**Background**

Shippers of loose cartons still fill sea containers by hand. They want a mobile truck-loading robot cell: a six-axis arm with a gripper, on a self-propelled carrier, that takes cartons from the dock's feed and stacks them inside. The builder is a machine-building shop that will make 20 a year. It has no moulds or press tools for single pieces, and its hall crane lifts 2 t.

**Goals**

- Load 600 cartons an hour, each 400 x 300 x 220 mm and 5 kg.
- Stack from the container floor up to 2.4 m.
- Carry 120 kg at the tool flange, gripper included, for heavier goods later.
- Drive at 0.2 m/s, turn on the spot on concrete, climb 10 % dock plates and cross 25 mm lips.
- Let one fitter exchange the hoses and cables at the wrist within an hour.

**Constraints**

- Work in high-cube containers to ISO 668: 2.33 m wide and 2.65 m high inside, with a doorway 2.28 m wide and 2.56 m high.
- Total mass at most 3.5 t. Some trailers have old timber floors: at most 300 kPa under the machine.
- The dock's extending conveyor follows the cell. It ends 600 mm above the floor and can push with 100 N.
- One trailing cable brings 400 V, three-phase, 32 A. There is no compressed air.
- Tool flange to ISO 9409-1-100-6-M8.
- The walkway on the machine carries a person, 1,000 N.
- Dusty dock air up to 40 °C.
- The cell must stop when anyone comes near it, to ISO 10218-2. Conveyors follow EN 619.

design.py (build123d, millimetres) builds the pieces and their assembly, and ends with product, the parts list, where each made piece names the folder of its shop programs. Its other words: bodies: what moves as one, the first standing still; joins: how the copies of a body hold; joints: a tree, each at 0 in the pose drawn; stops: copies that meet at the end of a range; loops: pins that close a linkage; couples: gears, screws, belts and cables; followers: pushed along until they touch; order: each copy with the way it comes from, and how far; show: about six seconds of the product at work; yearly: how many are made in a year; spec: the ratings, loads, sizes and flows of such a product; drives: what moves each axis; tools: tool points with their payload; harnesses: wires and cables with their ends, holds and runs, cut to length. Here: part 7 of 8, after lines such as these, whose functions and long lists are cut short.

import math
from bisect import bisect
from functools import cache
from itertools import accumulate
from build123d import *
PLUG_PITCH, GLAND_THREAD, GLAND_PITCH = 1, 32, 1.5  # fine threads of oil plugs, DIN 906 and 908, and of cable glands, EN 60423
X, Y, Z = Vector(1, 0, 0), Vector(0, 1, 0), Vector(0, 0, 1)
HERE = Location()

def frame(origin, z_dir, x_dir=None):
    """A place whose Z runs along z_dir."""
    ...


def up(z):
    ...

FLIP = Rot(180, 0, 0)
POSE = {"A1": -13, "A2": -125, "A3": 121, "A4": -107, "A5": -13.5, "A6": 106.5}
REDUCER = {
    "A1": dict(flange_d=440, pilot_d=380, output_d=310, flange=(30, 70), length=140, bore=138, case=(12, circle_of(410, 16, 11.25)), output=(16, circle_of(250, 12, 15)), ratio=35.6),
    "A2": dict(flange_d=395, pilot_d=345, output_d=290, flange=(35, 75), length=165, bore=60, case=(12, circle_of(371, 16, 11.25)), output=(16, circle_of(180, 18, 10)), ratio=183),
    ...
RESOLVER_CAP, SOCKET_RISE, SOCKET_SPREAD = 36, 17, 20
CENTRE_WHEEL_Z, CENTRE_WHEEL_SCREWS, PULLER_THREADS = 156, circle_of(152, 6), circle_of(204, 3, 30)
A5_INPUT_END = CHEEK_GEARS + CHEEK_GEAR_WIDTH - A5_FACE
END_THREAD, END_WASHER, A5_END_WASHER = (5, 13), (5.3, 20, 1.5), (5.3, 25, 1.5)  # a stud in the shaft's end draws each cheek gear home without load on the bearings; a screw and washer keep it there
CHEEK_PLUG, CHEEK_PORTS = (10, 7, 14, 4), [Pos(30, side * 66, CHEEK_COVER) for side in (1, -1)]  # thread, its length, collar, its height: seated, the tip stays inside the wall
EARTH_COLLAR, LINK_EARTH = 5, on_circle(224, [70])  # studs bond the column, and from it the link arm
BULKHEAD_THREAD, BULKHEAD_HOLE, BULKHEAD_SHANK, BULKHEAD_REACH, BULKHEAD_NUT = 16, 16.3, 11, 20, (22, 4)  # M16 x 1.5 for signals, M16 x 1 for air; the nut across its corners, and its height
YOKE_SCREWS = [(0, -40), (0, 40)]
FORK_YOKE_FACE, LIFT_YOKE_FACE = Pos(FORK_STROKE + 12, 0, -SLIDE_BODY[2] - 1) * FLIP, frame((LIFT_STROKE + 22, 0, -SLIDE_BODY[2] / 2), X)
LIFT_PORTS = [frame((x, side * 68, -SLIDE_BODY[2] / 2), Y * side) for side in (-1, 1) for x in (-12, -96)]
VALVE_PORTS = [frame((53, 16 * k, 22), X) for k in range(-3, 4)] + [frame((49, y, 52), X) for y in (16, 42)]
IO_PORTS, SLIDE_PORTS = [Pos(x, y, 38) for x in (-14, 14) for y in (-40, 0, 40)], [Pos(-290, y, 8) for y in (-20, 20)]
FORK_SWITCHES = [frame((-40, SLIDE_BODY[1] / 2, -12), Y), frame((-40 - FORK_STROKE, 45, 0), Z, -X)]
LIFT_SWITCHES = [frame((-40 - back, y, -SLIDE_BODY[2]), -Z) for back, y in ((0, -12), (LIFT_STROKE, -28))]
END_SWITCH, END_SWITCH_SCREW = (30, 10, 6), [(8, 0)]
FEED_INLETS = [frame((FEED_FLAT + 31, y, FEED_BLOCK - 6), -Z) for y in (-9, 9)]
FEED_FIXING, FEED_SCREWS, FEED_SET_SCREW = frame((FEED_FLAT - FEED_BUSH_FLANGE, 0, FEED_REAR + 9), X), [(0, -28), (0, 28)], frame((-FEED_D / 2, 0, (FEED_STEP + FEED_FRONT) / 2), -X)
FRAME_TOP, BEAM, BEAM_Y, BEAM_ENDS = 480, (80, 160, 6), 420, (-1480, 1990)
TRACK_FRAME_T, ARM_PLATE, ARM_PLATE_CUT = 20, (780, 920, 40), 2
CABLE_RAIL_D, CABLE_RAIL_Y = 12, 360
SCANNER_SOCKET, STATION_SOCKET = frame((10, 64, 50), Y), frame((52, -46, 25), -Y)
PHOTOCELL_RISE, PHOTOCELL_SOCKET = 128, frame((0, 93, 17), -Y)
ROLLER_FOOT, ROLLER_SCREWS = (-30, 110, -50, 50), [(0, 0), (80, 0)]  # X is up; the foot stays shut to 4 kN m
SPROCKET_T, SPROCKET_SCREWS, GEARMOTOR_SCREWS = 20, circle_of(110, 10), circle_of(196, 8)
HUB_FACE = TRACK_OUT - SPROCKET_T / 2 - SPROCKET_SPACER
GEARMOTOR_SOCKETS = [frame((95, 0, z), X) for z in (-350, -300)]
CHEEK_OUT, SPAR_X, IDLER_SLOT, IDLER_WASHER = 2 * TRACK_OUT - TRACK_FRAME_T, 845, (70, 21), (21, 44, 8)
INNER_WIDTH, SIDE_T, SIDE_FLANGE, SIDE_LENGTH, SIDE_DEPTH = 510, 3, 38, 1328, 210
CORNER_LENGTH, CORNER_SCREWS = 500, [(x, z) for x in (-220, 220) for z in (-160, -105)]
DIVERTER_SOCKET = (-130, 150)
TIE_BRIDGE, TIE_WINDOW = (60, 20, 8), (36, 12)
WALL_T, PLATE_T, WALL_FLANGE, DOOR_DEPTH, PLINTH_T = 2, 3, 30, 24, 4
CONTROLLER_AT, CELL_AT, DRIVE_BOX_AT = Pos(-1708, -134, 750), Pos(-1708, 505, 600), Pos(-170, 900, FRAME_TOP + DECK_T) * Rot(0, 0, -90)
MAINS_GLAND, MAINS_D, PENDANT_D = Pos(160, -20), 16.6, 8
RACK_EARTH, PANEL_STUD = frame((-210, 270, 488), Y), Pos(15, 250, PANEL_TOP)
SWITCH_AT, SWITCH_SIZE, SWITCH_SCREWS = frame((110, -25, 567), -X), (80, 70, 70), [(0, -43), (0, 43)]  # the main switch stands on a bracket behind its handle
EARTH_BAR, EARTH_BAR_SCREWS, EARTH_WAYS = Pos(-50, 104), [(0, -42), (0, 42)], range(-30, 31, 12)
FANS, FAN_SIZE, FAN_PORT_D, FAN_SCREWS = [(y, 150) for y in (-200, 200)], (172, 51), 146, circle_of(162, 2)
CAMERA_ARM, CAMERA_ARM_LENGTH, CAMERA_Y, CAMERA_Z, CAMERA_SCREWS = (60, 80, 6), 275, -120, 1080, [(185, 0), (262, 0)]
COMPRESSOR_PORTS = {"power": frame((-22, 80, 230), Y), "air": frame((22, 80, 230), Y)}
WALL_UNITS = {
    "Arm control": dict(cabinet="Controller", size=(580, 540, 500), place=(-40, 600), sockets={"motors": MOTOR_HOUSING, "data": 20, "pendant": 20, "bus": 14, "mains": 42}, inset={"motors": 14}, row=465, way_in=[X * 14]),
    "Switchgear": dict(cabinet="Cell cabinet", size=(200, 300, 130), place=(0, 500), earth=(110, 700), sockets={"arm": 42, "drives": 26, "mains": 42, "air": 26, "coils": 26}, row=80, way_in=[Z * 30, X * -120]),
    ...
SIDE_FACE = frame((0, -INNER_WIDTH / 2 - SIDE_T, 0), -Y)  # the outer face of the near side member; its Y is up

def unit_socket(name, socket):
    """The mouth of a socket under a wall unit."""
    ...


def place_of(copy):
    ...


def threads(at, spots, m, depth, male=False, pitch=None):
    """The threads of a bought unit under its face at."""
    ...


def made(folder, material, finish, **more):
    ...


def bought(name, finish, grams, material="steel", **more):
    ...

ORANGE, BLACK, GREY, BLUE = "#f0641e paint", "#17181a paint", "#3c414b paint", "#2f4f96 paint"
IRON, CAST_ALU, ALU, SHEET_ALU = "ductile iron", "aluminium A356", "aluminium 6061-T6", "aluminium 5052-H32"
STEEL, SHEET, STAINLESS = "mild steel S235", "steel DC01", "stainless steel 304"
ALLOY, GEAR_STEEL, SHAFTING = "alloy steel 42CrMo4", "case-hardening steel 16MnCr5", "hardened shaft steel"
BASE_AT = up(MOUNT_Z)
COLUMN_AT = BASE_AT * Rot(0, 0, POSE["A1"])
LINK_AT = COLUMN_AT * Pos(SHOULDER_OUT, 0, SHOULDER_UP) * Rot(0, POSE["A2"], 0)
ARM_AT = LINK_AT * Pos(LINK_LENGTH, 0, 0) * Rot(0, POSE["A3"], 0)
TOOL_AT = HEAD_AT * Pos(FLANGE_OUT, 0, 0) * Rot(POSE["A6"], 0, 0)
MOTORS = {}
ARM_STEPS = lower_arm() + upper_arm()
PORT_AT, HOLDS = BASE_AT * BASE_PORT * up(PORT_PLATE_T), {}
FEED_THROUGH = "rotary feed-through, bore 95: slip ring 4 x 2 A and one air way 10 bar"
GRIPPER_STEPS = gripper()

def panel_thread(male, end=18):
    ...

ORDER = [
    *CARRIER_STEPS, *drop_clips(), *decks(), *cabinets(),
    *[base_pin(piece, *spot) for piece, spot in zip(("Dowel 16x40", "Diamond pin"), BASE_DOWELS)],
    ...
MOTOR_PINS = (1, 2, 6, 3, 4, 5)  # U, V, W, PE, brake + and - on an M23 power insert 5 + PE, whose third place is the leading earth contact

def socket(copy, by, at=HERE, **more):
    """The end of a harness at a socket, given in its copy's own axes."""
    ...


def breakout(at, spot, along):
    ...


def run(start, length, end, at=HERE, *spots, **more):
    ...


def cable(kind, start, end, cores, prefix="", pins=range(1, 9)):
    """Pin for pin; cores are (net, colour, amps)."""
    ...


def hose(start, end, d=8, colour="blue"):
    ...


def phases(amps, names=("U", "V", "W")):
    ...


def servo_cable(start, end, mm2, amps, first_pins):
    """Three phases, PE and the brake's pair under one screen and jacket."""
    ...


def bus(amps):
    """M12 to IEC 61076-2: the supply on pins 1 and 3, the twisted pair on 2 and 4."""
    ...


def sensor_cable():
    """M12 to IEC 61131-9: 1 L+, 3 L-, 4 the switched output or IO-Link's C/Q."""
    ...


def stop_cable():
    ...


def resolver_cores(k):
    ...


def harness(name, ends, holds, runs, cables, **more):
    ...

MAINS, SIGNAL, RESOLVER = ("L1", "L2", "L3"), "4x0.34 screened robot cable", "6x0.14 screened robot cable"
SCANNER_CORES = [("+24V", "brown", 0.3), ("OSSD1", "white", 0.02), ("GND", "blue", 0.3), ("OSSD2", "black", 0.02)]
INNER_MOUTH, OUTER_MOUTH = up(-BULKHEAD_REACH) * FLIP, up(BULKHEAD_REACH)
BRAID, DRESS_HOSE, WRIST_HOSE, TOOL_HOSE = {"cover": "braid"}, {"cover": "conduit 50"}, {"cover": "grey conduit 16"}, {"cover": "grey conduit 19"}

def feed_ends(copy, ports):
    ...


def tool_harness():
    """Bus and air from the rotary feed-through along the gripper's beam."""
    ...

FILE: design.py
def arm_harness():
    """From the base connectors up the A1 axis; the motor loom runs through the link arm, the tool's supply in the hose outside it."""
    ends = {"X30": socket("Motor socket-1", "heavy-duty 37", up(-10) * FLIP, amps=40), "X31": socket("Signal bulkhead-1", "M12 4", INNER_MOUTH, keyed="A coding"),
            "X71": socket("Signal bulkhead-2", "M12 4", INNER_MOUTH, keyed="B coding"), "air": socket("Air bulkhead-1", "fitting", INNER_MOUTH),
            "J7": {"board": "Resolver board-1", "ref": "J7", "fitted_in_place": True},
            **{name: socket(f"Earth stud-{k}", "ring M6", frame((0, 0, EARTH_COLLAR), Y, -X)) for k, name in enumerate(("earth", "column bond", "link bond"), 1)},
            "X73": socket("Signal bulkhead-3", "M12 4", OUTER_MOUTH), "air out": socket("Air bulkhead-2", "fitting", OUTER_MOUTH)}
    wires = [["PE", "X30.37", "earth.1", "6 mm2 flex green-yellow", 0], ["PE", "column bond.1", "link bond.1", "4 mm2 flex green-yellow", 0]]
    cables = [cable(SIGNAL, "X31", "J7", bus(0.4)), cable(SIGNAL, "X71", "X73", bus(0.5), "TOOL "), hose("air", "air out")]
    for k, (axis, mm2, amps) in enumerate(zip(POSE, (4, 4, 4, 1.5, 1.5, 1.5), (10, 17, 14, 6, 7, 6)), 1):
        (brake,), sizes = MOTORS[axis]["brake"], MOTORS[axis]["sizes"]
        mouth = FLIP if axis in ("A4", "A5") else up(sizes["brake"] - 2)  # the rear motors' angled sockets are turned toward their clamp
        for name, by, y in ((axis, "M23 6", -SOCKET_SPREAD), (f"R{k}", "M17 6", SOCKET_SPREAD)):
            ends[name] = socket(brake, by, Pos(sizes["side"] / 2 + SOCKET_RISE, y) * mouth, keyed=f"coding {k}", fitted_in_place=True)
        ends[f"J{k}"] = {"board": "Resolver board-1", "ref": f"J{k}", "keyed": "numbered sleeve", "fitted_in_place": True}
        cables += [servo_cable("X30", axis, mm2, amps, range(6 * k - 5, 6 * k + 1)), cable(RESOLVER, f"J{k}", f"R{k}", resolver_cores(k))]
    holds = {"port": breakout(BASE_AT, (-165, 0, 105), X), "crown": breakout(COLUMN_AT, (0, 0, 775), Z), "far side": breakout(COLUMN_AT, (30, 170, 900), Y),
             "inside": breakout(ARM_AT, (285, -60, 95), Y), "interface": breakout(ARM_AT, (305, 145, 270), (-1, 3, 2)),
             "box": {"by": "Box gland-1", **breakout(place_of("Box gland-1"), (0, 0, 9), Z)},
             **{name: {"by": copy, **breakout(place_of(copy), (0, 0, -2), Z)} for name, copy in (("elbow", "Grommet-1"), ("gland", "Grommet-2"), ("hand hole", "Hand hole grommet-1"))}}
    holds["hand hole"]["after"] = "Hand hole grommet-1"
    runs = [
        run("X30", 113, "port"),
        run("X31", 140, "port"),
        run("X71", 150, "port"),
        run("air", 180, "port"),
        run("port", 30, "foot", **BRAID),
        run("foot", 750, "mast", BASE_AT, (-35, 0, 140), (0, 0, 230), (0, 0, 560), **BRAID),
        run("mast", 60, "crown", **BRAID),
        run("crown", 245, "box", COLUMN_AT, (-10, 0, 815), (-45, 0, 828), (-80, 0, 795), (-110, 0, 752), **BRAID),
        run("box", 135, "J1"),
        run("box", 130, "J2"),
        run("box", 125, "J3"),
        run("box", 125, "J4"),
        run("box", 125, "J5"),
        run("box", 130, "J6"),
        run("box", 135, "J7"),
        run("crown", 240, "earth", COLUMN_AT, (12, 22, 825), (65, 85, 825), (115, 65, 797)),
        run("crown", 215, "column bond", COLUMN_AT, (8, 18, 815), (48, 68, 815), (86, 55, 795)),
        run("crown", 255, "far side", COLUMN_AT, (5, 40, 870), **BRAID),
        run("far side", 235, "A1", COLUMN_AT, (22, 255, 850)),
        run("far side", 255, "R1", COLUMN_AT, (-10, 255, 850)),
        run("far side", 570, "A2", COLUMN_AT, (110, 380, 860), (230, 460, 790), (305, 415, 755)),
        run("far side", 670, "R2", COLUMN_AT, (110, 400, 885), (250, 490, 800), (345, 420, 755)),
        run("crown", 795, "stay loom", COLUMN_AT, (-15, -40, 860), (-60, -130, 840), (-110, -195, 660), (-140, -250, 520), (-90, -325, 458), **BRAID),
        run("stay loom", 675, "shoulder", COLUMN_AT, (150, -390, 460), (300, -430, 510), (365, -390, 575), (345, -320, 625), **BRAID),
        run("shoulder", 150, "link bond", place_of("Shoulder cover-1"), (104, 24, 30), (90, 55, 24)),
        run("shoulder", 1135, "elbow", LINK_AT, (200, -305, 0), (550, -280, -30), (950, -235, -10), (1070, -225, -35), **BRAID),
        run("elbow", 680, "gland", ARM_AT, (75, -390, 5), (150, -475, 40), (255, -415, 80), (285, -230, 95), **BRAID),
        run("gland", 62, "inside", **BRAID),
        run("inside", 215, "A6", ARM_AT, (310, 20, 70)),
        run("inside", 220, "R6", ARM_AT, (310, 20, 70)),
        run("inside", 270, "hand hole", ARM_AT, (320, 15, 97), (390, 70, 98), **BRAID),
        run("hand hole", 600, "A3", ARM_AT, (360, 350, 80), (190, 420, 40), (112, 370, 20)),
        run("hand hole", 600, "R3", ARM_AT, (360, 350, 50), (190, 410, 0), (112, 360, -20)),
        run("hand hole", 445, "flank", ARM_AT, (385, 235, 108), (290, 250, 122), (190, 188, 130), **BRAID),
        run("flank", 195, "rear", **BRAID),
        run("rear", 295, "A4", ARM_AT, (-176, 110, 102), (-180, 25, 84)),
        run("rear", 345, "R4", ARM_AT, (-168, 110, 98), (-175, -20, 80)),
        run("rear", 185, "A5"),
        run("rear", 220, "R5", ARM_AT, (-190, 90, 98)),
        run("crown", 1185, "stay", COLUMN_AT, (-40, -20, 855), (-190, -110, 875), (-330, -300, 875), (-375, -415, 805), (-335, -450, 690), (-220, -456, 605), cover="grey conduit 29"),
        run("stay", 680, "low link", COLUMN_AT, (160, -455, 585), (310, -448, 640), (350, -438, 770), **DRESS_HOSE),
        run("low link", 540, "high link", **DRESS_HOSE),
        run("high link", 1420, "arm side", ARM_AT, (180, -400, -100), (300, -400, 60), (500, -370, 120), (620, -270, 135), (540, -170, 135), **DRESS_HOSE),
        run("arm side", 555, "interface", ARM_AT, (300, -160, 180), (205, -90, 240), (215, 30, 242), (290, 95, 240), **BRAID),
        run("interface", 115, "X73"),
        run("interface", 165, "air out"),
    ]
    return harness("Arm", ends, holds, runs, cables, wires=wires, after="Air bulkhead-2")  # laid and plugged before the arm is lowered into the carrier


def dress_harness():
    """The hose pack from the bracket on the forearm to the rotary feed-through."""
    ends = {"X73": socket("Signal bulkhead-3", "M12 4", INNER_MOUTH), "air": socket("Air bulkhead-2", "fitting", INNER_MOUTH), **feed_ends("Feed-through stator-1", FEED_INLETS)}
    runs = [
        run("X73", 160, "loop"),
        run("air", 200, "loop"),
        run("loop", 1000, "guide rear", ARM_AT, (-320, 215, 302), (-455, 90, 310), (-320, -35, 330), **DRESS_HOSE),
        run("guide rear", 617, "guide front", **DRESS_HOSE),
        run("guide front", 440, "wrist", ARM_AT, (714, 3, 328), (805, 68, 293), (865, 142, 258), **DRESS_HOSE),
        run("wrist", 1250, "fork", ARM_AT, (1085, 250, 185), (1085, 470, 140), (1030, 500, -20), (980, 280, -75), **WRIST_HOSE),
        run("fork", 290, "head", **WRIST_HOSE),
        run("head", 66, "slip ring"),
        run("head", 106, "union"),
    ]
    return harness("Dress pack", ends, {}, runs, [cable(SIGNAL, "X73", "slip ring", bus(0.5), "TOOL "), hose("air", "union")], after=HOLDS["tool"]["by"])


def lead(name, first, second, length, line, at=HERE, *spots, **more):
    """One cable or hose between two units."""
    return harness(name, {"a": first, "b": second}, {}, [run("a", length, "b", at, *spots)], [line], **more)


def gripper_leads():
    valve = lambda k: socket("Valve terminal-1", "fitting", VALVE_PORTS[k])
    port = lambda k: socket("Tool IO box-1", "M12 4", IO_PORTS[k])
    cylinder = lambda n, k: socket(f"Fork cylinder-{n}", "fitting", SLIDE_PORTS[k])
    lift = lambda n, k: socket(f"Lift cylinder-{n}", "fitting", LIFT_PORTS[k])
    air, sensor = hose("a", "b", 6, "red"), sensor_cable()
    return [
        lead("Lower ejector", valve(0), socket("Vacuum ejector-2", "fitting", up(60)), 565, hose("a", "b"), TOOL_AT, (150, -490, 105), (160, -600, 40), (260, -690, -15), (375, -690, -10)),
        lead("Upper ejector", valve(2), socket("Vacuum ejector-1", "fitting", up(60)), 600, hose("a", "b"), TOOL_AT, (190, -420, 155), (300, -470, 160), (370, -660, 135), (400, -690, 85)),
        lead("Near fork out", valve(1), cylinder(1, 0), 335, air, TOOL_AT, (120, -430, 115), (20, -422, 60)),
        lead("Near fork in", valve(3), cylinder(1, 1), 340, air, TOOL_AT, (120, -395, 115), (20, -382, 60)),
        lead("Far fork out", valve(4), cylinder(2, 1), 1050, air, TOOL_AT, (175, -325, 125), (204, -190, 88), (204, 190, 88), (115, 345, 65), (15, 410, 10)),
        lead("Far fork in", valve(5), cylinder(2, 0), 965, air, TOOL_AT, (168, -315, 112), (192, -190, 88), (192, 180, 88), (110, 305, 55), (15, 372, 0)),
        lead("Near lift down", valve(8), lift(1, 0), 435, air, TOOL_AT, (140, -360, 130), (215, -372, 175), (300, -390, 130), (310, -385, 60)),
        lead("Near lift up", valve(7), lift(1, 1), 560, air, TOOL_AT, (140, -384, 140), (220, -392, 190), (312, -415, 130), (312, -410, 0)),
        lead("Far lift down", lift(1, 2), lift(2, 0), 375, air, after="Lift cylinder-2"),
        lead("Far lift up", lift(1, 3), lift(2, 1), 375, air, after="Lift cylinder-2"),
        lead("Valve link", port(3), socket("Valve terminal-1", "M12 4", Pos(0, 42, 66)), 190, sensor, TOOL_AT, (60, -260, 15), (35, -320, 8)),
        lead("Upper vacuum", port(4), socket("Vacuum switch-1", "M12 4", up(46)), 1310, sensor, TOOL_AT, (60, -200, 60), (130, -185, 112), (240, -60, 88), (240, 560, 88), (300, 715, 80), (390, 705, 75)),
        lead("Lower vacuum", port(2), socket("Vacuum switch-2", "M12 4", up(46)), 1365, sensor, TOOL_AT, (50, -185, 35), (125, -190, 98), (225, -60, 88), (225, 570, 88), (290, 720, 20), (390, 705, -10)),
        switch_pair("Lift switches", 1, 1, run("io", 280, "switch clip", TOOL_AT, (66, -212, -25), (98, -262, -60), (170, -277, -77), cover="ties"),
                    run("switch clip", 170, "out", TOOL_AT, (295, -272, -78), (335, -263, -55)), run("switch clip", 150, "in", TOOL_AT, (295, -280, -80), (335, -278, -62))),
        switch_pair("Fork switches", 0, 3, run("io", 265, "out", TOOL_AT, (76, -255, -16), (90, -310, -45), (160, -330, -78)), run("io", 205, "in", TOOL_AT, (70, -250, -12), (62, -300, -35), (50, -348, -60))),
    ]


def switch_pair(name, port, first, *runs):
    """Two cylinder switches share one M12 duo plug, with their outputs on pins 4 and 2."""
    ends, cables = {"io": socket("Tool IO box-1", "M12 4", IO_PORTS[port])}, []
    for k, (end, pin) in enumerate((("out", 4), ("in", 2))):
        ends[end] = socket(f"Cylinder switch-{first + k}", "lead", frame((-END_SWITCH[0] / 2, 0, END_SWITCH[2] / 2), -X))
        cables.append({"kind": "3x0.14 robot cable", "from": "io", "to": end, "cores": [["+24V", "1", "1", "brown", 0.02], ["GND", "3", "2", "blue", 0.02], [end.upper(), str(pin), "3", "black", 0.01]]})
    return harness(name, ends, {}, list(runs), cables)


def unit_end(unit, name, by):
    return socket(f"{unit}-1", by, unit_socket(unit, name))


def rail_tie(side, x, bundle):
    return {"tie": f"Cable rail-{1 + (side > 0)}", "at": [x, side * CABLE_RAIL_Y, FRAME_TOP - BEAM[1] - CABLE_RAIL_D - bundle / 2], "along": [1, 0, 0]}


def bridge_tie(k, bundle):
    return {"tie": f"Tie bridge-{k}", **breakout(place_of(f"Tie bridge-{k}"), (0, TIE_BRIDGE[1] + bundle / 2, 0), X)}


def controller_harness():
    """Motor and data cables from the controller to the arm's base."""
    ends = {"X20": unit_end("Arm control", "motors", "heavy-duty 37") | {"amps": 40}, "X21": unit_end("Arm control", "data", "M17 4"),
            "X30": socket("Motor socket-1", "heavy-duty 37", up(28), amps=40), "X31": socket("Signal bulkhead-1", "M12 4", OUTER_MOUTH)}
    holds = {"plinth": breakout(HERE, (-1640, -360, 620), Z), "rear tie": rail_tie(-1, -1330, 28), "front tie": rail_tie(-1, -1020, 28), "base": breakout(HERE, (-620, -30, 260), X)}
    runs = [
        run("X20", 375, "plinth"),
        run("X21", 395, "plinth"),
        run("plinth", 580, "rear tie", HERE, (-1625, -360, 420), (-1520, -360, 295)),
        run("rear tie", 320, "front tie"),
        run("front tie", 555, "base", HERE, (-820, -200, 285)),
        run("base", 195, "X30"),
        run("base", 225, "X31"),
    ]
    return harness("Controller", ends, holds, runs, [{"kind": "ready-made motor cable", "d": 24, "from": "X20", "to": "X30", "amps": 17}, cable(SIGNAL, "X21", "X31", bus(0.4))])


def carrier_harness():
    """Supplies, bus and drives of the carrier, tied along the rail under the far beam."""
    power, brake = "4x1.5 screened cable", [("BRAKE+", "red", 0.8), ("BRAKE-", "blue", 0.8)]
    links = {
        "arm mains": (unit_end("Switchgear", "arm", "M40 4"), unit_end("Arm control", "mains", "M40 4"), "4x6 cable", phases(18, MAINS)),
        "arm bus": (unit_end("Safety PLC", "arm", "M12 4"), unit_end("Arm control", "bus", "M12 4"), SIGNAL, bus(0.1)),
        "drive mains": (unit_end("Switchgear", "drives", "M23 4"), unit_end("Drive unit", "mains", "M23 4"), "4x2.5 screened cable", phases(12, MAINS)),
        "drive bus": (unit_end("Safety PLC", "drives", "M12 4"), unit_end("Drive unit", "bus", "M12 4"), SIGNAL, bus(2)),
        "compressor": (unit_end("Switchgear", "air", "M23 4"), socket("Compressor-1", "M23 4", COMPRESSOR_PORTS["power"]), power, phases(2, MAINS)),
        "tool bus": (unit_end("Safety PLC", "tool", "M12 4"), socket("Signal bulkhead-2", "M12 4", OUTER_MOUTH), SIGNAL, bus(0.5)),
        "diverter": (unit_end("Safety PLC", "diverter", "M12 power 4") | {"keyed": "L coding, 24 V"}, socket("Diverter-1", "M12 power 4", Pos(*DIVERTER_SOCKET, -184) * FLIP, keyed="L coding, 24 V"), power, bus(4.2)),
        "front bus": (unit_end("Safety PLC", "front", "M12 4"), socket("Front IO box-1", "M12 4", IO_PORTS[0]), SIGNAL, bus(0.6)),
        "scanner": (unit_end("Safety PLC", "scanner", "M12 4"), socket("Safety scanner-1", "M12 4", SCANNER_SOCKET), SIGNAL, SCANNER_CORES),
    }
    for k, side in enumerate(("right", "left"), 1):
        links[side] = (unit_end("Drive unit", side, "M23 6"), socket(f"Travel gearmotor-{k}", "M23 6", GEARMOTOR_SOCKETS[0]), "6x1.5 screened cable", phases(6.5) + brake, MOTOR_PINS)
        links[f"{side} resolver"] = (unit_end("Drive unit", f"{side} resolver", "M17 6"), socket(f"Travel gearmotor-{k}", "M17 6", GEARMOTOR_SOCKETS[1]), RESOLVER, resolver_cores(""))
    for k, belt in enumerate(("side belt", "cross belt"), 1):
        links[belt] = (unit_end("Drive unit", belt, "M17 4"), socket(f"Drum motor axle-{k}", "M12 power 4", up(INNER_WIDTH / 2 + 24), keyed="S coding, 400 V"), "4x0.75 screened cable", phases(1.1))
    ends = {f"{name} {k}": link[k] for name, link in links.items() for k in (0, 1)}
    holds = {"cell": breakout(HERE, (-1328, 350, 700), Z), "plc": breakout(HERE, (-1290, 440, 1250), Z), "under cell": breakout(HERE, (-1328, 330, 420), Z),
             "controller": breakout(HERE, (-1640, -30, 620), Z), "rear tie": rail_tie(1, -1100, 22), "hatch tie": rail_tie(1, -760, 28), "box": breakout(HERE, (-570, 640, 573), Y),
             "middle": breakout(HERE, (-720, 130, 340), Y), "base tie": rail_tie(1, -380, 18), "centre tie": rail_tie(1, 450, 18), "front tie": rail_tie(1, 1350, 18), "belts": breakout(HERE, (1600, 150, 400), Y),
             "far tie": bridge_tie(1, 6), "near tie": bridge_tie(2, 6), "boom tie": bridge_tie(3, 6)}
    runs = [
        run("arm mains 0", 370, "cell"),
        run("drive mains 0", 395, "cell"),
        run("compressor 0", 450, "cell"),
        run("arm bus 0", 240, "plc"),
        run("drive bus 0", 230, "plc"),
        run("tool bus 0", 225, "plc"),
        run("diverter 0", 220, "plc"),
        run("front bus 0", 230, "plc"),
        run("scanner 0", 240, "plc"),
        run("plc", 580, "cell", cover="ties"),
        run("cell", 290, "under cell", **BRAID),
        run("under cell", 845, "controller", HERE, (-1350, 290, 290), (-1480, 170, 260), (-1620, 10, 400), cover="ties"),
        run("controller", 355, "arm mains 1"),
        run("controller", 400, "arm bus 1"),
        run("under cell", 380, "far tie", HERE, (-1335, 300, 315), (-1410, 190, 297)),
        run("far tie", 365, "near tie"),
        run("near tie", 530, "boom tie", HERE, (-1440, -450, 297), (-1490, -555, 345), (-1610, -595, 375)),
        run("boom tie", 315, "scanner 1", HERE, (-1690, -750, 360), (-1785, -810, 300)),
        run("under cell", 340, "rear tie", HERE, (-1305, 335, 315), (-1230, 345, 285), cover="ties"),
        run("rear tie", 355, "hatch tie", cover="ties"),
        run("hatch tie", 735, "box", HERE, (-640, 320, 310), (-575, 290, 420), (-570, 320, 530), (-570, 450, 573), **BRAID),
        run("box", 325, "drive mains 1"),
        run("box", 340, "drive bus 1"),
        run("box", 330, "left 0"),
        run("box", 360, "left resolver 0"),
        run("box", 385, "right 0"),
        run("box", 435, "right resolver 0"),
        run("box", 480, "side belt 0"),
        run("box", 535, "cross belt 0"),
        run("hatch tie", 320, "middle", HERE, (-680, 320, 290), (-690, 220, 325), cover="ties"),
        run("middle", 360, "left 1", HERE, (-730, 50, 280), (-790, 80, 185)),
        run("middle", 375, "left resolver 1", HERE, (-720, 70, 280), (-790, 140, 185)),
        run("middle", 415, "right 1", HERE, (-735, 20, 290), (-790, -80, 185)),
        run("middle", 470, "right resolver 1", HERE, (-720, 20, 270), (-790, -130, 180)),
        run("middle", 420, "tool bus 1", HERE, (-680, 50, 300), (-560, 25, 225)),
        run("middle", 760, "compressor 1", HERE, (-800, -30, 360), (-980, -120, 430), (-1010, -140, 600)),
        run("hatch tie", 635, "base tie", cover="ties"),
        run("base tie", 855, "centre tie", cover="ties"),
        run("centre tie", 930, "front tie", cover="ties"),
        run("front tie", 435, "belts", HERE, (1540, 320, 330), cover="ties"),
        run("belts", 835, "side belt 1", HERE, (1590, -150, 480), (1540, -380, 700)),
        run("belts", 955, "diverter 1", HERE, (1650, -200, 480), (1700, -520, 505), (1712, -670, 505)),
        run("belts", 775, "front bus 1", HERE, (1660, 80, 340), (1850, 130, 285), (2050, 140, 290), (2140, 80, 370)),
        run("belts", 975, "cross belt 1", HERE, (1570, 60, 470), (1500, 200, 580), (1410, 560, 720), (1440, 680, 755)),
    ]
    return harness("Carrier", ends, holds, runs, [cable(kind, f"{name} 0", f"{name} 1", cores, f"{name} ", *pins) for name, (_, _, kind, cores, *pins) in links.items()])


def earth_way(k):
    """A terminal on the underside of the earth bar."""
    return socket("Earth bar-1", "ferrule", frame((-8, EARTH_WAYS[k], 7), -X))


def mains_harness():
    """The trailing cable: its phases end on the main switch, and its PE, the longest core, on the earth bar."""
    cores, entry = phases(28, MAINS), CELL_AT * MAINS_GLAND
    ends = {"a": {"by": "open", "at": [-2050, 150, 10], "out": [1, 0, 0]}, "jacket": {"by": "strip", **breakout(entry, (-20, 0, 260), Z)},
            "line": socket("Main switch-1", "ferrule", frame((-SWITCH_SIZE[0] / 2, 0, 30), -X), pitch=18), "earth": earth_way(0)}
    runs = [
        run("a", 595, "lower mains clip", HERE, (-1800, 220, 12), (-1620, 254, 25)),
        run("lower mains clip", 171, "upper mains clip"),
        run("upper mains clip", 410, "entry", HERE, (-1556, 300, 372), (-1552, 410, 430)),
        run("entry", 280, "jacket"),
        run("jacket", 280, "line"),
        run("jacket", 330, "earth", CELL_AT, (150, 30, 400)),
    ]
    wires = [[net, f"jacket.{k}", "earth.1" if net == "PE" else f"line.{k}", f"10 mm2 flex {colour}", amps] for k, (net, colour, amps) in enumerate(cores, 1)]
    return harness("Mains", ends, {"entry": {"by": "Mains gland-1", **breakout(entry, (0, 0, -9), Z)}}, runs, [cable("4x10 flex cable", "a", "jacket", cores)], wires=wires)


def pendant_harness():
    """The pendant, with its stop button and enabling switch, is in the operator's hand at the end of this lead."""
    ends = {"a": unit_end("Arm control", "pendant", "M17 8"), "b": {"by": "open", "at": [-2050, -400, 6], "out": [1, 0, 0]}}
    runs = [
        run("a", 1115, "upper pendant clip", HERE, (-1670, -215, 905), (-1760, -330, 890), (-1850, -450, 700), (-1790, -480, 430), (-1690, -486, 370), (-1600, -486, 365)),
        run("upper pendant clip", 171, "lower pendant clip"),
        run("lower pendant clip", 600, "b", HERE, (-1620, -470, 15), (-1800, -420, 6)),
    ]
    return harness("Pendant", ends, {}, runs, [{"kind": "ready-made pendant cable", "d": PENDANT_D, "from": "a", "to": "b", "amps": 0.6}])


def cabinet_leads():
    terminals = lambda copy, by, depth: socket(copy, by, up(-WALL_T - depth) * FLIP)
    load = socket("Main switch-1", "ferrule", frame((SWITCH_SIZE[0] / 2, 0, 30), X), pitch=18)
    coils = cable("6x0.75 cable", "a", "b", [("L1", "brown", 1), ("L2", "black", 1), ("PE", "green-yellow", 0), ("K1", "red", 0.3), ("K2", "white", 0.3), ("GND", "blue", 0.6)])
    fan = lambda k: socket(f"Cabinet fan-{k + 1}", "lead", Pos(60, 50, FAN_SIZE[1]))
    fan_outlet = lambda k: socket("Arm control-1", "Mini-Fit 2", frame((-WALL_UNITS["Arm control"]["size"][0] / 2, FANS[k][0], 200), -X))
    fan_cable = cable("2x0.5 cable", "a", "b", [("+24V", "red", 0.75), ("GND", "blue", 0.75)])
    return [
        lead("Switched mains", load, unit_end("Switchgear", "mains", "M40 4"), 1300, cable("3x10 flex cable", "a", "b", phases(28, MAINS)[:3]), HERE,
             (-1610, 480, 1330), (-1480, 500, 1350), (-1370, 540, 1180), (-1290, 560, 850), (-1170, 540, 710), (-1060, 510, 800)),
        lead("Contactor coils", unit_end("Safety PLC", "coils", "M23 6"), unit_end("Switchgear", "coils", "M23 6"), 790, coils, HERE, (-1200, 640, 1000), (-1170, 640, 850), (-1090, 630, 830)),
        lead("Stop button", unit_end("Safety PLC", "stop", "M12 4"), terminals("Stop contacts-1", "pluggable 3.81 4", 45), 850, stop_cable(), HERE, (-1260, 580, 1330), (-1450, 615, 1300), (-1580, 625, 1420)),
        lead("Touch panel", unit_end("Safety PLC", "panel", "M12 4"), terminals("Panel computer-1", "M12 4", 40), 980, cable(SIGNAL, "a", "b", bus(0.3)), HERE, (-1260, 600, 1365), (-1420, 590, 1400), (-1540, 585, 1640)),
        lead("Vision bus", unit_end("Safety PLC", "camera", "M12 4"), unit_end("Vision computer", "bus", "M12 4"), 390, cable(SIGNAL, "a", "b", bus(1.5)), HERE, (-1185, 540, 1310), (-1090, 505, 1250)),
        lead("Camera", unit_end("Vision computer", "camera", "M12 8") | {"keyed": "X coding"}, socket("Camera-1", "M12 8", frame((CAMERA_SCREWS[0][0] - 2, 30, 35), -X), keyed="X coding"), 1180,
             {"kind": "Cat6 screened cable", "d": 6.4, "from": "a", "to": "b", "amps": 0.2}, HERE, (-1070, 370, 1255), (-1220, 335, 1300), (-1290, 340, 1520), (-1230, 375, 1730), (-1050, 385, 1750), (-930, 388, 1750)),
        lead("Near fan", fan_outlet(0), fan(0), 225, fan_cable),
        lead("Far fan", fan_outlet(1), fan(1), 225, fan_cable),
        lead("Air supply", socket("Compressor-1", "fitting", COMPRESSOR_PORTS["air"]), socket("Air bulkhead-1", "fitting", OUTER_MOUTH), 1080, hose("a", "b"), HERE,
             (-973, -190, 670), (-975, -150, 480), (-850, -60, 400), (-600, 60, 330), (-470, 40, 235)),
    ]


def guard_leads():
    port = lambda k: socket("Front IO box-1", "M12 4", IO_PORTS[k])
    station = lambda k: socket(f"Stop station-{k}", "M12 4", STATION_SOCKET)
    cell = lambda k: socket(f"Photocell-{k}", "M12 4", PHOTOCELL_SOCKET)
    return [
        harness("Front scanner", {"a": port(1), "b": socket("Safety scanner-2", "M12 4", SCANNER_SOCKET)}, {"tie": rail_tie(1, 1780, 6)},
                [run("a", 635, "tie", HERE, (2125, 20, 340), (2060, 190, 300), (1900, 340, 300)), run("tie", 555, "b", HERE, (1650, 430, 295), (1590, 660, 275))], [cable(SIGNAL, "a", "b", SCANNER_CORES)]),
        lead("Corner stop", port(5), station(1), 1315, stop_cable(), HERE, (2125, -90, 440), (2000, -250, 490), (1900, -480, 490), (1885, -900, 490), (1896, -1110, 540)),
        lead("Belt stop", port(3), station(2), 360, stop_cable(), HERE, (2135, 90, 430), (2130, 220, 520)),
        lead("Row photocell", port(4), cell(1), 970, sensor_cable(), HERE, (2130, -60, 470), (2115, -350, 560), (2118, -640, 590), (2122, -720, 700)),
        harness("Counting photocell", {"a": port(2), "b": cell(2)}, {"front tie": bridge_tie(4, 5), "rear tie": bridge_tie(5, 5)},
                [run("a", 695, "front tie", HERE, (2115, -110, 350), (2000, -330, 300), (1860, -470, 310)), run("front tie", 635, "rear tie", HERE, (1780, -690, 390), (1470, -770, 390)),
                 run("rear tie", 565, "b", HERE, (1400, -1080, 440), (1396, -1137, 600))], [sensor_cable()]),
    ]


def earth_wires():
    """From the earth bar to the chassis, its own cabinet and door, and the switchgear; from the other units to their cabinets and the deck."""
    def terminal(unit, y):
        high, _, deep = WALL_UNITS[unit]["size"]
        return socket(f"{unit}-1", "ferrule", Pos(15 - high / 2, y, deep))

    def bond(name, start, stud, way_out, mm2, length, *spots):
        ends = {"a": start, "b": socket(f"Earth weld stud-{stud}", "ring M6", frame((0, 0, EARTH_COLLAR), way_out, Z.cross(way_out)))}
        return harness(f"{name} earth", ends, {}, [run("a", length, "b", HERE, *spots)], [], wires=[["PE", "a.1", "b.1", f"{mm2} mm2 flex green-yellow", 0]])

    return [
        harness("Switchgear earth", {"a": earth_way(2), "b": terminal("Switchgear", 90)}, {}, [run("a", 610, "b", HERE, (-1540, 570, 980), (-1300, 600, 990))], [], wires=[["PE", "a.1", "b.1", "10 mm2 flex green-yellow", 0]]),
        bond("Chassis", earth_way(1), 1, -Y, 10, 830, (-1560, 530, 950), (-1400, 420, 800), (-1295, 382, 660), (-1290, 375, 540)),
        bond("Deck", socket("Compressor-1", "ferrule", frame((68, 0, 90), X)), 2, -Y, 2.5, 215, (-865, -365, 535)),
        bond("Drive box", terminal("Drive unit", 220), 3, X, 4, 465, (-150, 880, 960), (-90, 780, 1030), (-60, 640, 1030)),
        bond("Cell cabinet", earth_way(3), 4, -X, 10, 825, (-1550, 600, 1010), (-1300, 660, 1090), (-1140, 640, 1215), (-1020, 615, 1230)),
        bond("Controller", socket("Arm control-1", "ferrule", RACK_EARTH), 5, Y, 6, 190),
        bond("Door", earth_way(4), 6, -X, 6, 560, (-1580, 595, 900), (-1620, 620, 800), (-1690, 635, 880)),
    ]


HARNESSES = [arm_harness(), dress_harness(), tool_harness(), *gripper_leads(), controller_harness(), carrier_harness(), mains_harness(), pendant_harness(), *cabinet_leads(), *guard_leads(), *earth_wires()]

PIECES = {
    "Base": made("base", IRON, BLACK),
    "Column": made("column", IRON, ORANGE),
    "Link arm": made("link_arm", IRON, ORANGE),
    "Arm housing": made("arm_housing", CAST_ALU, ORANGE),
    "Wrist housing": made("wrist_housing", CAST_ALU, "#2c3134 paint"),
    "Wrist fork": made("wrist_fork", CAST_ALU, ORANGE),
    "Wrist head": made("wrist_head", CAST_ALU, ORANGE),
    "Cable tube": made("cable_tube", STEEL, "blackened steel"),
    "Gear plate": made("gear_plate", ALU, "#2c3134 paint"),
    "Balancer pin": made("balancer_pin", ALLOY, "blackened steel"),
    "Pin cap": made("pin_cap", ALLOY, "blackened steel"),
    "A4 tube": made("a4_tube", ALLOY, "steel"),
    "A5 tube": made("a5_tube", SHAFTING, "steel"),
    "A6 shaft": made("a6_shaft", SHAFTING, "steel"),
    "Drive shaft": made("drive_shaft", SHAFTING, "steel"),
    "Pinion shaft": made("pinion_shaft", SHAFTING, "steel"),
    "A5 cross shaft": made("a5_cross_shaft", SHAFTING, "steel"),
    "A6 cross shaft": made("a6_cross_shaft", SHAFTING, "steel"),
    "Head shaft": made("head_shaft", SHAFTING, "steel"),
    "Bearing cartridge": made("bearing_cartridge", "aluminium 7075-T6", "aluminium"),
    "Bearing retainer": made("bearing_retainer", STEEL, "blackened steel"),
    "Trunnion": made("trunnion", ALLOY, "steel"),
    "Tool flange": made("tool_flange", ALLOY, "steel"),
    "A1 centre wheel": made("a1_centre_wheel", GEAR_STEEL, "steel"),
    "A1 pinion": made("a1_pinion", GEAR_STEEL, "steel"),
    "Wrist pinion": made("wrist_pinion", GEAR_STEEL, "steel"),
    "A4 wheel": made("a4_wheel", GEAR_STEEL, "steel"),
    "A5 wheel": made("a5_wheel", GEAR_STEEL, "steel"),
    "Cheek pinion": made("cheek_pinion", GEAR_STEEL, "steel"),
    "Cheek wheel": made("cheek_wheel", GEAR_STEEL, "steel"),
    "Shoulder cover": made("shoulder_cover", STEEL, ORANGE),
    "Elbow cover": made("elbow_cover", STEEL, ORANGE),
    "Shoulder lid": made("shoulder_lid", SHEET_ALU, ORANGE),
    "Cheek cover": made("cheek_cover", ALU, ORANGE),
    "Lower cheek cover": made("lower_cheek_cover", ALU, ORANGE),
    "Hand hole cover": made("hand_hole_cover", SHEET_ALU, ORANGE),
    "Main motor stator": bought("AC servomotor 400 V 28 N m with 24 V brake and resolver", BLACK, 13000),
    "Main motor rotor": bought("AC servomotor 400 V 28 N m with 24 V brake and resolver", "steel", 6500),
    "Main motor brake": bought("AC servomotor 400 V 28 N m with 24 V brake and resolver", BLACK, 4000),
    "Main motor resolver": bought("AC servomotor 400 V 28 N m with 24 V brake and resolver", GREY, 700),
    "Shoulder motor stator": bought("AC servomotor 400 V 45 N m with 24 V brake and resolver", BLACK, 18500),
    "Shoulder motor rotor": bought("AC servomotor 400 V 45 N m with 24 V brake and resolver", "steel", 9000),
    "Shoulder motor brake": bought("AC servomotor 400 V 45 N m with 24 V brake and resolver", BLACK, 4000),
    "Shoulder motor resolver": bought("AC servomotor 400 V 45 N m with 24 V brake and resolver", GREY, 700),
    "Wrist motor stator": bought("AC servomotor 400 V 12 N m with 24 V brake and resolver", BLACK, 5000),
    "Wrist motor rotor": bought("AC servomotor 400 V 12 N m with 24 V brake and resolver", "steel", 2200),
    "Wrist motor brake": bought("AC servomotor 400 V 12 N m with 24 V brake and resolver", BLACK, 1200),
    "Wrist motor resolver": bought("AC servomotor 400 V 12 N m with 24 V brake and resolver", GREY, 300),
    # The main bearings of the RV-320C allow a tilting moment of 20.6 kN m; they alone carry the column
    "A1 reducer case": bought("hollow cycloidal reducer RV-320C 35.6:1 with main bearings", "blackened steel", 30000),
    "A1 reducer carrier": bought("hollow cycloidal reducer RV-320C 35.6:1 with main bearings", "steel", 45000, threads=threads(FLIP, REDUCER["A1"]["output"][1], 16, 2.2 * 16)),
    "A1 reducer input": bought("hollow cycloidal reducer RV-320C 35.6:1 with main bearings", "steel", 5000, threads=threads(up(CENTRE_WHEEL_Z), CENTRE_WHEEL_SCREWS, 8, 14)),
    "A2 reducer case": bought("cycloidal reducer RV-700N 183:1 with main bearings", "blackened steel", 36000),
    "A2 reducer carrier": bought("cycloidal reducer RV-700N 183:1 with main bearings", "steel", 64500, threads=threads(FLIP, REDUCER["A2"]["output"][1], 16, 2.2 * 16)),
    "A2 reducer input": bought("cycloidal reducer RV-700N 183:1 with main bearings", "steel", 1500),
    "A3 reducer case": bought("cycloidal reducer RV-380N 162:1 with main bearings", "blackened steel", 14000),
    "A3 reducer carrier": bought("cycloidal reducer RV-380N 162:1 with main bearings", "steel", 29000, threads=threads(FLIP, REDUCER["A3"]["output"][1], 16, 2.2 * 16)),
    "A3 reducer input": bought("cycloidal reducer RV-380N 162:1 with main bearings", "steel", 1200),
    "A4 reducer case": bought("hollow cycloidal reducer size 220 49:1 with crossed rollers", "blackened steel", 5500),
    "A4 reducer carrier": bought("hollow cycloidal reducer size 220 49:1 with crossed rollers", "steel", 8000, threads=threads(FLIP, REDUCER["A4"]["output"][1], 10, 2.2 * 10)),
    "A4 reducer input": bought("hollow cycloidal reducer size 220 49:1 with crossed rollers", "steel", 900),
    "A5 reducer case": bought("cycloidal reducer size 190 35:1 with crossed rollers", "blackened steel", 4400),
    "A5 reducer carrier": bought("cycloidal reducer size 190 35:1 with crossed rollers", "steel", 4900),
    "A5 reducer input": bought("cycloidal reducer size 190 35:1 with crossed rollers", "steel", 500, threads=threads(up(A5_INPUT_END), [(0, 0)], *END_THREAD)),
    "A6 reducer case": bought("cycloidal reducer size 150 39:1 with crossed rollers", "blackened steel", 2100),
    "A6 reducer carrier": bought("cycloidal reducer size 150 39:1 with crossed rollers", "steel", 2800, threads=threads(FLIP, REDUCER["A6"]["output"][1], 8, 2.2 * 8)),
    "A6 reducer input": bought("cycloidal reducer size 150 39:1 with crossed rollers", "steel", 200),
    "Bearing 6002 inner": {"bought": "BEARING 6002"},
    "Bearing 6002 outer": {"bought": "BEARING 6002"},
    "Bearing 6004 inner": {"bought": "BEARING 6004"},
    "Bearing 6004 outer": {"bought": "BEARING 6004"},
    "Bearing 6010 inner": bought("ball bearing 6010-2RS 50 x 80 x 16", "steel", 90),
    "Bearing 6010 outer": bought("ball bearing 6010-2RS 50 x 80 x 16", "steel", 170),
    "Bearing 6902 inner": {"bought": "BEARING 6902"},
    "Bearing 6902 outer": {"bought": "BEARING 6902"},
    "Bearing 6906 inner": bought("ball bearing 6906-2RS 30 x 47 x 9", "steel", 16),
    "Bearing 6906 outer": bought("ball bearing 6906-2RS 30 x 47 x 9", "steel", 32),
    "Bearing 61918 inner": bought("ball bearing 61918-2RS 90 x 125 x 18", "steel", 200),
    "Bearing 61918 outer": bought("ball bearing 61918-2RS 90 x 125 x 18", "steel", 380),
    "Needle bearing": bought("drawn-cup needle bearing HK3012", "steel", 23),
    "Wave washer": bought("wave washer for ball bearings 35 x 41 x 0.5, free height 3.5, 100 N at 2", "blackened steel", 1.5, "spring steel"),
    "A1 shaft seal": bought("radial shaft seal DIN 3760 110 x 140 x 12", "black rubber", 80, "rubber NBR"),

    "A5 shaft seal": bought("radial shaft seal with dust lip 90 x 110 x 8", "black rubber", 40, "rubber NBR"),
    "Drive shaft seal": bought("radial shaft seal DIN 3760 18 x 32 x 7", "black rubber", 6, "rubber NBR"),
    "Large mitre pinion": bought("ground mitre gear, module 2, 32 teeth, case-hardened, bored 30 and 28 to order", "steel", 330),
    "Large mitre wheel": bought("ground mitre gear, module 2, 32 teeth, case-hardened, bore 15", "steel", 400),
    "Small mitre gear": bought("ground mitre gear, module 2, 20 teeth, case-hardened, bore 15", "steel", 80),
    "Shaft coupling": bought("keyed sleeve coupling 20 x 20", "blackened steel", 280),
    "Pinion coupling": bought("keyed sleeve coupling 20 x 18", "blackened steel", 290),
    "A6 coupling": bought("keyed sleeve coupling 20 x 15", "blackened steel", 310),
    "Balancer barrel": bought("hydropneumatic counterbalance cylinder 76 x 360, 20 kN", BLACK, 27000),
    "Stop buffer": bought("polyurethane buffer ring 40 x 90 x 40, 90 Shore A", "black rubber", 240, "rubber"),
    "Balancer rod": bought("hydropneumatic counterbalance cylinder 76 x 360, 20 kN", "blackened steel", 5000),
    "Oil plug": bought("magnetic oil plug M16", ORANGE, 40, threads=threads(HERE, [(0, 0)], 16, 14, True)),
    "Zeroing gauge": bought("zeroing gauge cartridge M8 with cap, feeler 19", "blackened steel", 14, threads=threads(HERE, [(0, 0)], 8, 10, True)),
    "Long zeroing gauge": bought("zeroing gauge cartridge M8 with cap, feeler 53", "blackened steel", 17, threads=threads(HERE, [(0, 0)], 8, 10, True)),
    "Gauge block": made("gauge_block", STEEL, "blackened steel"),
    "Gauge bracket": made("gauge_bracket", STEEL, "blackened steel"),
    "Tall gauge bracket": made("tall_gauge_bracket", STEEL, "blackened steel"),
    "Gauge tab": made("gauge_tab", STEEL, "blackened steel"),
    "Hose saddle": made("hose_saddle", "PA12", "black plastic"),
    "Hose cap": made("hose_cap", "PA12", "black plastic"),
    "Loom saddle": made("loom_saddle", "PA12", "black plastic"),
    "Loom cap": made("loom_cap", "PA12", "black plastic"),
    "Trunk saddle": made("trunk_saddle", "PA12", "black plastic"),
    "Trunk cap": made("trunk_cap", "PA12", "black plastic"),
    "Riser saddle": made("riser_saddle", "PA12", "black plastic"),
    "Riser cap": made("riser_cap", "PA12", "black plastic"),
    "Link loom saddle": made("link_loom_saddle", "PA12", "black plastic"),
    "Link loom cap": made("link_loom_cap", "PA12", "black plastic"),
    "Clamp sleeve 10": bought("knurled compression limiter 6.2 x 8 x 10", "zinc steel", 1.6),
    "Clamp sleeve 38": bought("knurled compression limiter 6.2 x 8 x 38", "zinc steel", 6),
    "Clamp sleeve 52": bought("knurled compression limiter 6.2 x 8 x 52", "zinc steel", 8),
    "Guide tube collar": made("guide_tube_collar", "PA12", "black plastic"),
    "Mast bracket": made("mast_bracket", STEEL, BLACK),
    "Trunk stay": made("trunk_stay", STEEL, BLACK),
    "Hose stay": made("hose_stay", STEEL, BLACK),
    "Wrist stay": made("wrist_stay", STEEL, BLACK),
    "Lead stay": made("lead_stay", STEEL, BLACK),
    "Dress plate": made("dress_plate", ALU, BLACK),
    "Interface bracket": made("interface_bracket", STEEL, BLACK),
    "Hose guide tube": made("hose_guide_tube", "HDPE", "#26282d plastic"),
    "Connector plate": made("connector_plate", STEEL, BLACK),
    "Resolver box": made("resolver_box", ALU, BLACK),
    "Resolver box lid": made("resolver_box_lid", SHEET_ALU, BLACK),
    "Resolver board": made("resolver_board", "FR4", "green plastic"),
    "Board spacer": bought("spacer sleeve 3.2 x 6 x 12", "white plastic", 0.3, "PA6"),
    "Box gland": bought("cable gland M32 with seven-way insert and strain relief, IP66", "nickel", 90, "brass", threads=threads(HERE, [(0, 0)], GLAND_THREAD, 12, True, GLAND_PITCH)),
    "Motor socket": bought("heavy-duty modular socket 24 B, 500 V: 12 contacts 40 A, 24 contacts 16 A and PE", "grey paint", 420, "aluminium"),
    "Signal bulkhead": bought("M12 feed-through socket, mounting thread M16 x 1.5", "nickel", 30, "brass", threads=threads(HERE, [(0, 0)], BULKHEAD_THREAD, BULKHEAD_SHANK, True, 1.5)),
    "Signal bulkhead nut": bought("lock nut M16 x 1.5", "nickel", 4, "brass", threads=threads(HERE, [(0, 0)], BULKHEAD_THREAD, BULKHEAD_NUT[1], pitch=1.5)),
    "Air bulkhead": bought("push-in bulkhead fitting for 8 mm hose, mounting thread M16 x 1", "nickel", 28, "brass", threads=threads(HERE, [(0, 0)], BULKHEAD_THREAD, BULKHEAD_SHANK, True, 1)),
    "Air bulkhead nut": bought("lock nut M16 x 1", "nickel", 4, "brass", threads=threads(HERE, [(0, 0)], BULKHEAD_THREAD, BULKHEAD_NUT[1], pitch=1)),
    "Earth stud": bought("earth stud M6 with toothed washer and captive nut", "brass", 12, "brass", threads=threads(HERE, [(0, 0)], 6, 16, True)),
    "Grommet": bought("slit strain-relief grommet 50 / 30", "black rubber", 30, "rubber"),
    "Hand hole grommet": bought("slit strain-relief grommet 50 / 26", "black rubber", 32, "rubber"),
    "Hose grommet": bought("slit hose grommet 100 / 66", "black rubber", 90, "rubber"),
    "Hose protector": bought("slit ribbed bend protector for 66 mm conduit", "black rubber", 520, "rubber"),
    "Fill plug": bought("taper screw plug DIN 906 M8 x 1, coated with sealant", "zinc steel", 3, threads=threads(HERE, [(0, 0)], 8, 8, True, PLUG_PITCH)),
    "Collar plug": bought("collar screw plug DIN 908 M10 x 1 with captive sealing ring", "zinc steel", 8, threads=threads(HERE, [(0, 0)], *CHEEK_PLUG[:2], True, PLUG_PITCH)),
    "Tool disc": made("tool_disc", ALU, "anodised aluminium"),
    "Torque arm": made("torque_arm", STEEL, "zinc steel"),
    "Feed-through rotor": bought(FEED_THROUGH, "black anodised aluminium", 1500, "aluminium", threads=threads(FEED_SET_SCREW, [(0, 0)], 8, 22)),
    "Feed-through stator": bought(FEED_THROUGH, "black anodised aluminium", 1400, "aluminium", threads=threads(FEED_FIXING, FEED_SCREWS, 6, 12)),
    "Feed-through bush": bought("rubber mounting bush with bonded steel sleeve and washer, for M6", "black rubber", 3, "rubber NBR"),
    "Gripper neck": made("gripper_neck", ALU, BLUE),
    "Gripper beam": made("gripper_beam", ALU, BLUE),
    "Gripper end plate": made("gripper_end_plate", ALU, BLUE),
    "Tool stay": made("tool_stay", STEEL, BLUE),
    "Cup bar": made("cup_bar", ALU, BLUE),
    "Cup bar end": made("cup_bar_end", ALU, BLUE),
    "Cup bar lug": made("cup_bar_lug", ALU, BLUE),
    "Fork comb": made("fork_comb", "aluminium 7075-T6", "black anodised aluminium"),
    "Suction cup": bought("bellows suction cup 60 on a spring plunger M12, self-closing when uncovered, bleed 0.6", "#35306a plastic", 140, "aluminium", threads=threads(HERE, [(0, 0)], 12, 8, True)),
    "Vacuum ejector": bought("in-line vacuum ejector 6 bar, -80 kPa, 45 l/min, M12", "#2a4fb0 plastic", 70, "aluminium", threads=threads(HERE, [(0, 0)], 12, 8, True)),
    "Vacuum switch": bought("vacuum switch 24 V PNP, M12", "black plastic", 40, "aluminium", threads=threads(HERE, [(0, 0)], 12, 8, True)),
    "Fork cylinder": bought("guided pneumatic cylinder 32 x 250, magnetic piston", "aluminium", 3300, "aluminium", threads=[t for at in FORK_SWITCHES for t in threads(at, END_SWITCH_SCREW, 3, 8)]),
    "Fork cylinder yoke": bought("guided pneumatic cylinder 32 x 250, magnetic piston", "steel", 2200, threads=threads(FORK_YOKE_FACE, YOKE_SCREWS, 8, 16)),
    "Lift cylinder": bought("guided pneumatic cylinder 32 x 25, magnetic piston", "aluminium", 1050, "aluminium", threads=[t for at in LIFT_SWITCHES for t in threads(at, END_SWITCH_SCREW, 3, 8)]),
    "Lift cylinder yoke": bought("guided pneumatic cylinder 32 x 25, magnetic piston", "steel", 1100, threads=threads(LIFT_YOKE_FACE, YOKE_SCREWS, 8, 16)),
    "Cylinder switch": bought("magnetic cylinder sensor 24 V PNP, with lead", "black plastic", 8, "PA6"),
    "Valve terminal": bought("valve terminal 24 V 4 W, IO-Link: two latching valves for the vacuum, two 5/3 valves that vent forks and lift without power", "#c9ccd0 plastic", 1100, "aluminium"),
    "Tool IO box": bought("safety fieldbus IO box 24 V 3 W, six M12 ports, IO-Link", "black plastic", 300, "PBT-GF30"),
    "Dowel 8x20": {"bought": "ISO2338 8x20"},
    "Dowel 8x40": {"bought": "ISO2338 8x40"},
    "Dowel 16x40": {"bought": "ISO2338 16x40"},
    "Diamond pin": bought("diamond locating pin 16 m6 x 40, hardened", "steel", 50),
    "Carton": bought("filled carton 400 x 300 x 220", "#b89474 paint", 5000, "card", prop=True),
    "Chassis beam": made("chassis_beam", STEEL, BLACK),
    "Cross tube": made("cross_tube", STEEL, BLACK),
    "Outrigger": made("outrigger", STEEL, BLACK),
    "Far outrigger": made("far_outrigger", STEEL, BLACK),
    "Edge beam": made("edge_beam", STEEL, BLACK),
    "Far edge beam": made("far_edge_beam", STEEL, BLACK),
    "Idler spar": made("idler_spar", STEEL, BLACK),
    "Track tie": made("track_tie", STEEL, BLACK),
    "Well bearer": made("well_bearer", STEEL, BLACK),
    "Rear seam bearer": made("rear_seam_bearer", STEEL, BLACK),
    "Front seam bearer": made("front_seam_bearer", STEEL, BLACK),
    "Plinth bearer": made("plinth_bearer", STEEL, BLACK),
    "Plinth stub": made("plinth_stub", STEEL, BLACK),
    "Conveyor post": made("conveyor_post", STEEL, BLACK),
    "Low ramp post": made("low_ramp_post", STEEL, BLACK),
    "High ramp post": made("high_ramp_post", STEEL, BLACK),
    "Bearer bar": made("bearer_bar", STEEL, BLACK),
    "Track frame": made("track_frame", STEEL, BLACK),
    "Idler cheek": made("idler_cheek", STEEL, BLACK),
    "Arm plate": made("arm_plate", STEEL, BLACK),
    "Cable rail": made("cable_rail", STEEL, BLACK),
    "Tension lug": made("tension_lug", STEEL, BLACK),
    "Scanner plate": made("scanner_plate", STEEL, BLACK),
    "IO plate": made("io_plate", STEEL, BLACK),
    "Drop stay": made("drop_stay", STEEL, BLACK),
    "Tie bridge": made("tie_bridge", STEEL, BLACK),
    "Near deck": made("near_deck", STEEL, BLACK),
    "Far deck": made("far_deck", STEEL, BLACK),
    "Beam plug": bought("ribbed tube insert 160 x 80", "black plastic", 60, "HDPE"),
    "Bearer plug": bought("ribbed tube insert 120 x 80", "black plastic", 45, "HDPE"),
    "Outrigger plug": bought("ribbed tube insert 80 x 80", "black plastic", 30, "HDPE"),
    "Deck grommet": bought("open grommet 100 / 92", "black rubber", 30, "rubber"),
    "Sprocket": made("sprocket", "wear steel 450 HB", BLACK),
    "Sprocket spacer": made("sprocket_spacer", STEEL, BLACK),
    "Track": bought("endless rubber track 300 x 72 x 74 with closed tread, steel links and cords", "black rubber", 120000, "rubber NR"),
    "Travel gearmotor": bought("servo gearmotor 400 V 3 kW, planetary 200:1, with 24 V brake and resolver", BLACK, 41000, threads=threads(HERE, GEARMOTOR_SCREWS, 12, 15)),
    "Travel output": bought("servo gearmotor 400 V 3 kW, planetary 200:1, with 24 V brake and resolver", "steel", 11000, threads=threads(up(HUB_FACE), SPROCKET_SCREWS, 12, 24)),
    "Track idler axle": bought("sealed track idler 280 on its through axle", "blackened steel", 6000, threads=threads(up(TRACK_FRAME_T) * FLIP, [(0, 0)], 20, 36) + threads(up(CHEEK_OUT), [(0, 0)], 20, 36)),
    "Track idler": bought("sealed track idler 280 on its through axle", BLACK, 16000),
    "Idler washer": bought("heavy washer DIN 7349 21 x 44 x 8", "zinc steel", 74),
    "End washer": bought("wide washer 5.3 x 20 x 1.5", "zinc steel", 3),
    "Track roller axle": bought("sealed track roller 100 on its stub axle", "blackened steel", 4700, threads=threads(up(TRACK_FRAME_T) * FLIP, ROLLER_SCREWS, 20, 32)),
    "Track roller": bought("sealed track roller 100 on its stub axle", BLACK, 6500),
    "Belt side": made("belt_side", SHEET_ALU, "anodised aluminium"),
    "Vented belt side": made("vented_belt_side", SHEET_ALU, "anodised aluminium"),
    "Belt bed": made("belt_bed", SHEET_ALU, "#2f9a82 paint"),
    "Tensioner": made("tensioner", ALU, "anodised aluminium"),
    "Belt": bought("endless PVC conveyor belt 486 x 2740", "#3f6688 rubber", 4600, "rubber"),
    "Drum motor axle": bought("drum motor 80 x 500, 400 V 0.37 kW, 0.4 m/s", "steel", 7500),
    "Drum motor shell": bought("drum motor 80 x 500, 400 V 0.37 kW, 0.4 m/s", "steel", 4000),
    "Tail drum axle": bought("crowned tail drum 80 x 500 with ball bearings", "steel", 2500),
    "Tail drum shell": bought("crowned tail drum 80 x 500 with ball bearings", "steel", 4000),
    "Corner frame": made("corner_frame", SHEET_ALU, "anodised aluminium"),
    "Corner front": made("corner_front", SHEET_ALU, "anodised aluminium"),
    "Transfer plate": made("transfer_plate", STAINLESS, "stainless steel"),
    "Diverter": bought("driven wheel diverter module 500 x 510, 24 V 100 W", "#d5d7d9 paint", 19000, threads=[t for turn in (0, 180) for t in threads(Rot(0, 0, turn) * SIDE_FACE * up(-SIDE_T), CORNER_SCREWS, 8, 16)]),
    "Diverter wheels": bought("driven wheel diverter module 500 x 510, 24 V 100 W", "black plastic", 6000, "PA6"),
    "Ramp side": made("ramp_side", SHEET_ALU, "anodised aluminium"),
    "Skate axle": made("skate_axle", "steel C45", "zinc steel"),
    "Skate roller": bought("wheel roller 510, five skate wheels 48 x 16, bore 12.4", "#3f8fe0 plastic", 160, "PP"),
    "Rail post": made("rail_post", STAINLESS, "stainless steel"),
    "Tall guide post": made("tall_guide_post", STAINLESS, "stainless steel"),
    "Short guide post": made("short_guide_post", STAINLESS, "stainless steel"),
    "Near rail": made("near_rail", STAINLESS, "stainless steel"),
    "Far rail": made("far_rail", STAINLESS, "stainless steel"),
    "Guide bar": made("guide_bar", ALU, "aluminium"),
    "Front guide": made("front_guide", ALU, "aluminium"),
    "Carton stop": made("carton_stop", ALU, "aluminium"),
    "Controller floor": made("controller_floor", SHEET, GREY),
    "Controller side": made("controller_side", SHEET, GREY),
    "Controller back": made("controller_back", SHEET, GREY),
    "Controller roof": made("controller_roof", SHEET, GREY),
    "Controller door": made("controller_door", SHEET, ORANGE),
    "Cell cabinet floor": made("cell_cabinet_floor", SHEET, BLACK),
    "Cell cabinet side": made("cell_cabinet_side", SHEET, BLACK),
    "Cell cabinet back": made("cell_cabinet_back", SHEET, BLACK),
    "Cell cabinet roof": made("cell_cabinet_roof", SHEET, BLACK),
    "Cell cabinet door": made("cell_cabinet_door", SHEET, BLACK),
    "Cell cabinet rail": made("cell_cabinet_rail", SHEET, BLACK),
    "Cell cabinet sill": made("cell_cabinet_sill", SHEET, BLACK),
    "Switch bracket": made("switch_bracket", SHEET, BLACK),
    "Drive box floor": made("drive_box_floor", SHEET, BLACK),
    "Drive box side": made("drive_box_side", SHEET, BLACK),
    "Drive box back": made("drive_box_back", SHEET, BLACK),
    "Drive box roof": made("drive_box_roof", SHEET, BLACK),
    "Drive box door": made("drive_box_door", SHEET, BLACK),
    "Drive box rail": made("drive_box_rail", SHEET, BLACK),
    "Vented side": made("vented_side", SHEET, GREY),
    "Controller sill": made("controller_sill", SHEET, GREY),
    "Controller pillar": made("controller_pillar", SHEET, GREY),
    "Connection panel": made("connection_panel", SHEET, GREY),
    "Controller plinth": made("controller_plinth", STEEL, BLACK),
    "Plinth end": made("plinth_end", STEEL, BLACK),
    "Plinth band": made("plinth_band", STEEL, BLACK),
    "Cabinet bearer": made("cabinet_bearer", STEEL, BLACK),
    "Pendant holder": made("pendant_holder", SHEET, GREY),
    "Cable hook": made("cable_hook", STEEL, GREY),
    "Hook strap": made("hook_strap", STEEL, GREY),
    "Rating plate": made("rating_plate", SHEET_ALU, "anodised aluminium"),
    "Pillar cap": bought("push-in blanking cover 56 x 56 for a 22 mm hole", "black rubber", 20, "rubber"),
    "Camera arm": made("camera_arm", STEEL, BLACK),
    "Camera arm plug": bought("ribbed tube insert 80 x 60", "black plastic", 25, "HDPE"),
    "Frame hinge": bought("weld-on hinge 50", BLACK, 60),
    "Door hinge": bought("weld-on hinge 50", BLACK, 40),
    "Door lock": bought("quarter-turn cabinet lock M22 with detents", "chrome", 30, "zinc", threads=panel_thread(True)),
    "Lock spindle": bought("quarter-turn cabinet lock M22 with detents", "chrome", 30, "zinc"),
    "Lock cam": bought("quarter-turn cabinet lock M22 with detents", "zinc steel", 28),
    "Earth weld stud": bought("earth weld stud M6 with toothed washer and captive nut", "zinc steel", 10),
    "Mains gland": bought("cable gland M32 with strain relief", "nickel", 90, "brass", threads=[{"male": True, "d": GLAND_THREAD, "pitch": GLAND_PITCH, "from": [0, 0, 0], "to": [0, 0, -12]}]),
    "Gland nut": bought("gland lock nut M32", "nickel", 25, "brass", threads=[{"male": False, "d": GLAND_THREAD, "pitch": GLAND_PITCH, "from": [0, 0, 0], "to": [0, 0, -7]}]),
    "Mains clip": bought("rubber-lined P-clip DIN 3016, 16 x 15", "zinc steel", 14),
    "Pendant clip": bought("rubber-lined P-clip DIN 3016, 8 x 15", "zinc steel", 9),
    "Switch clip": bought("rubber-lined P-clip DIN 3016, 7 x 15", "zinc steel", 8),
    "Controller trim": bought("rubber edge trim, 1150 long", "black rubber", 60, "rubber"),
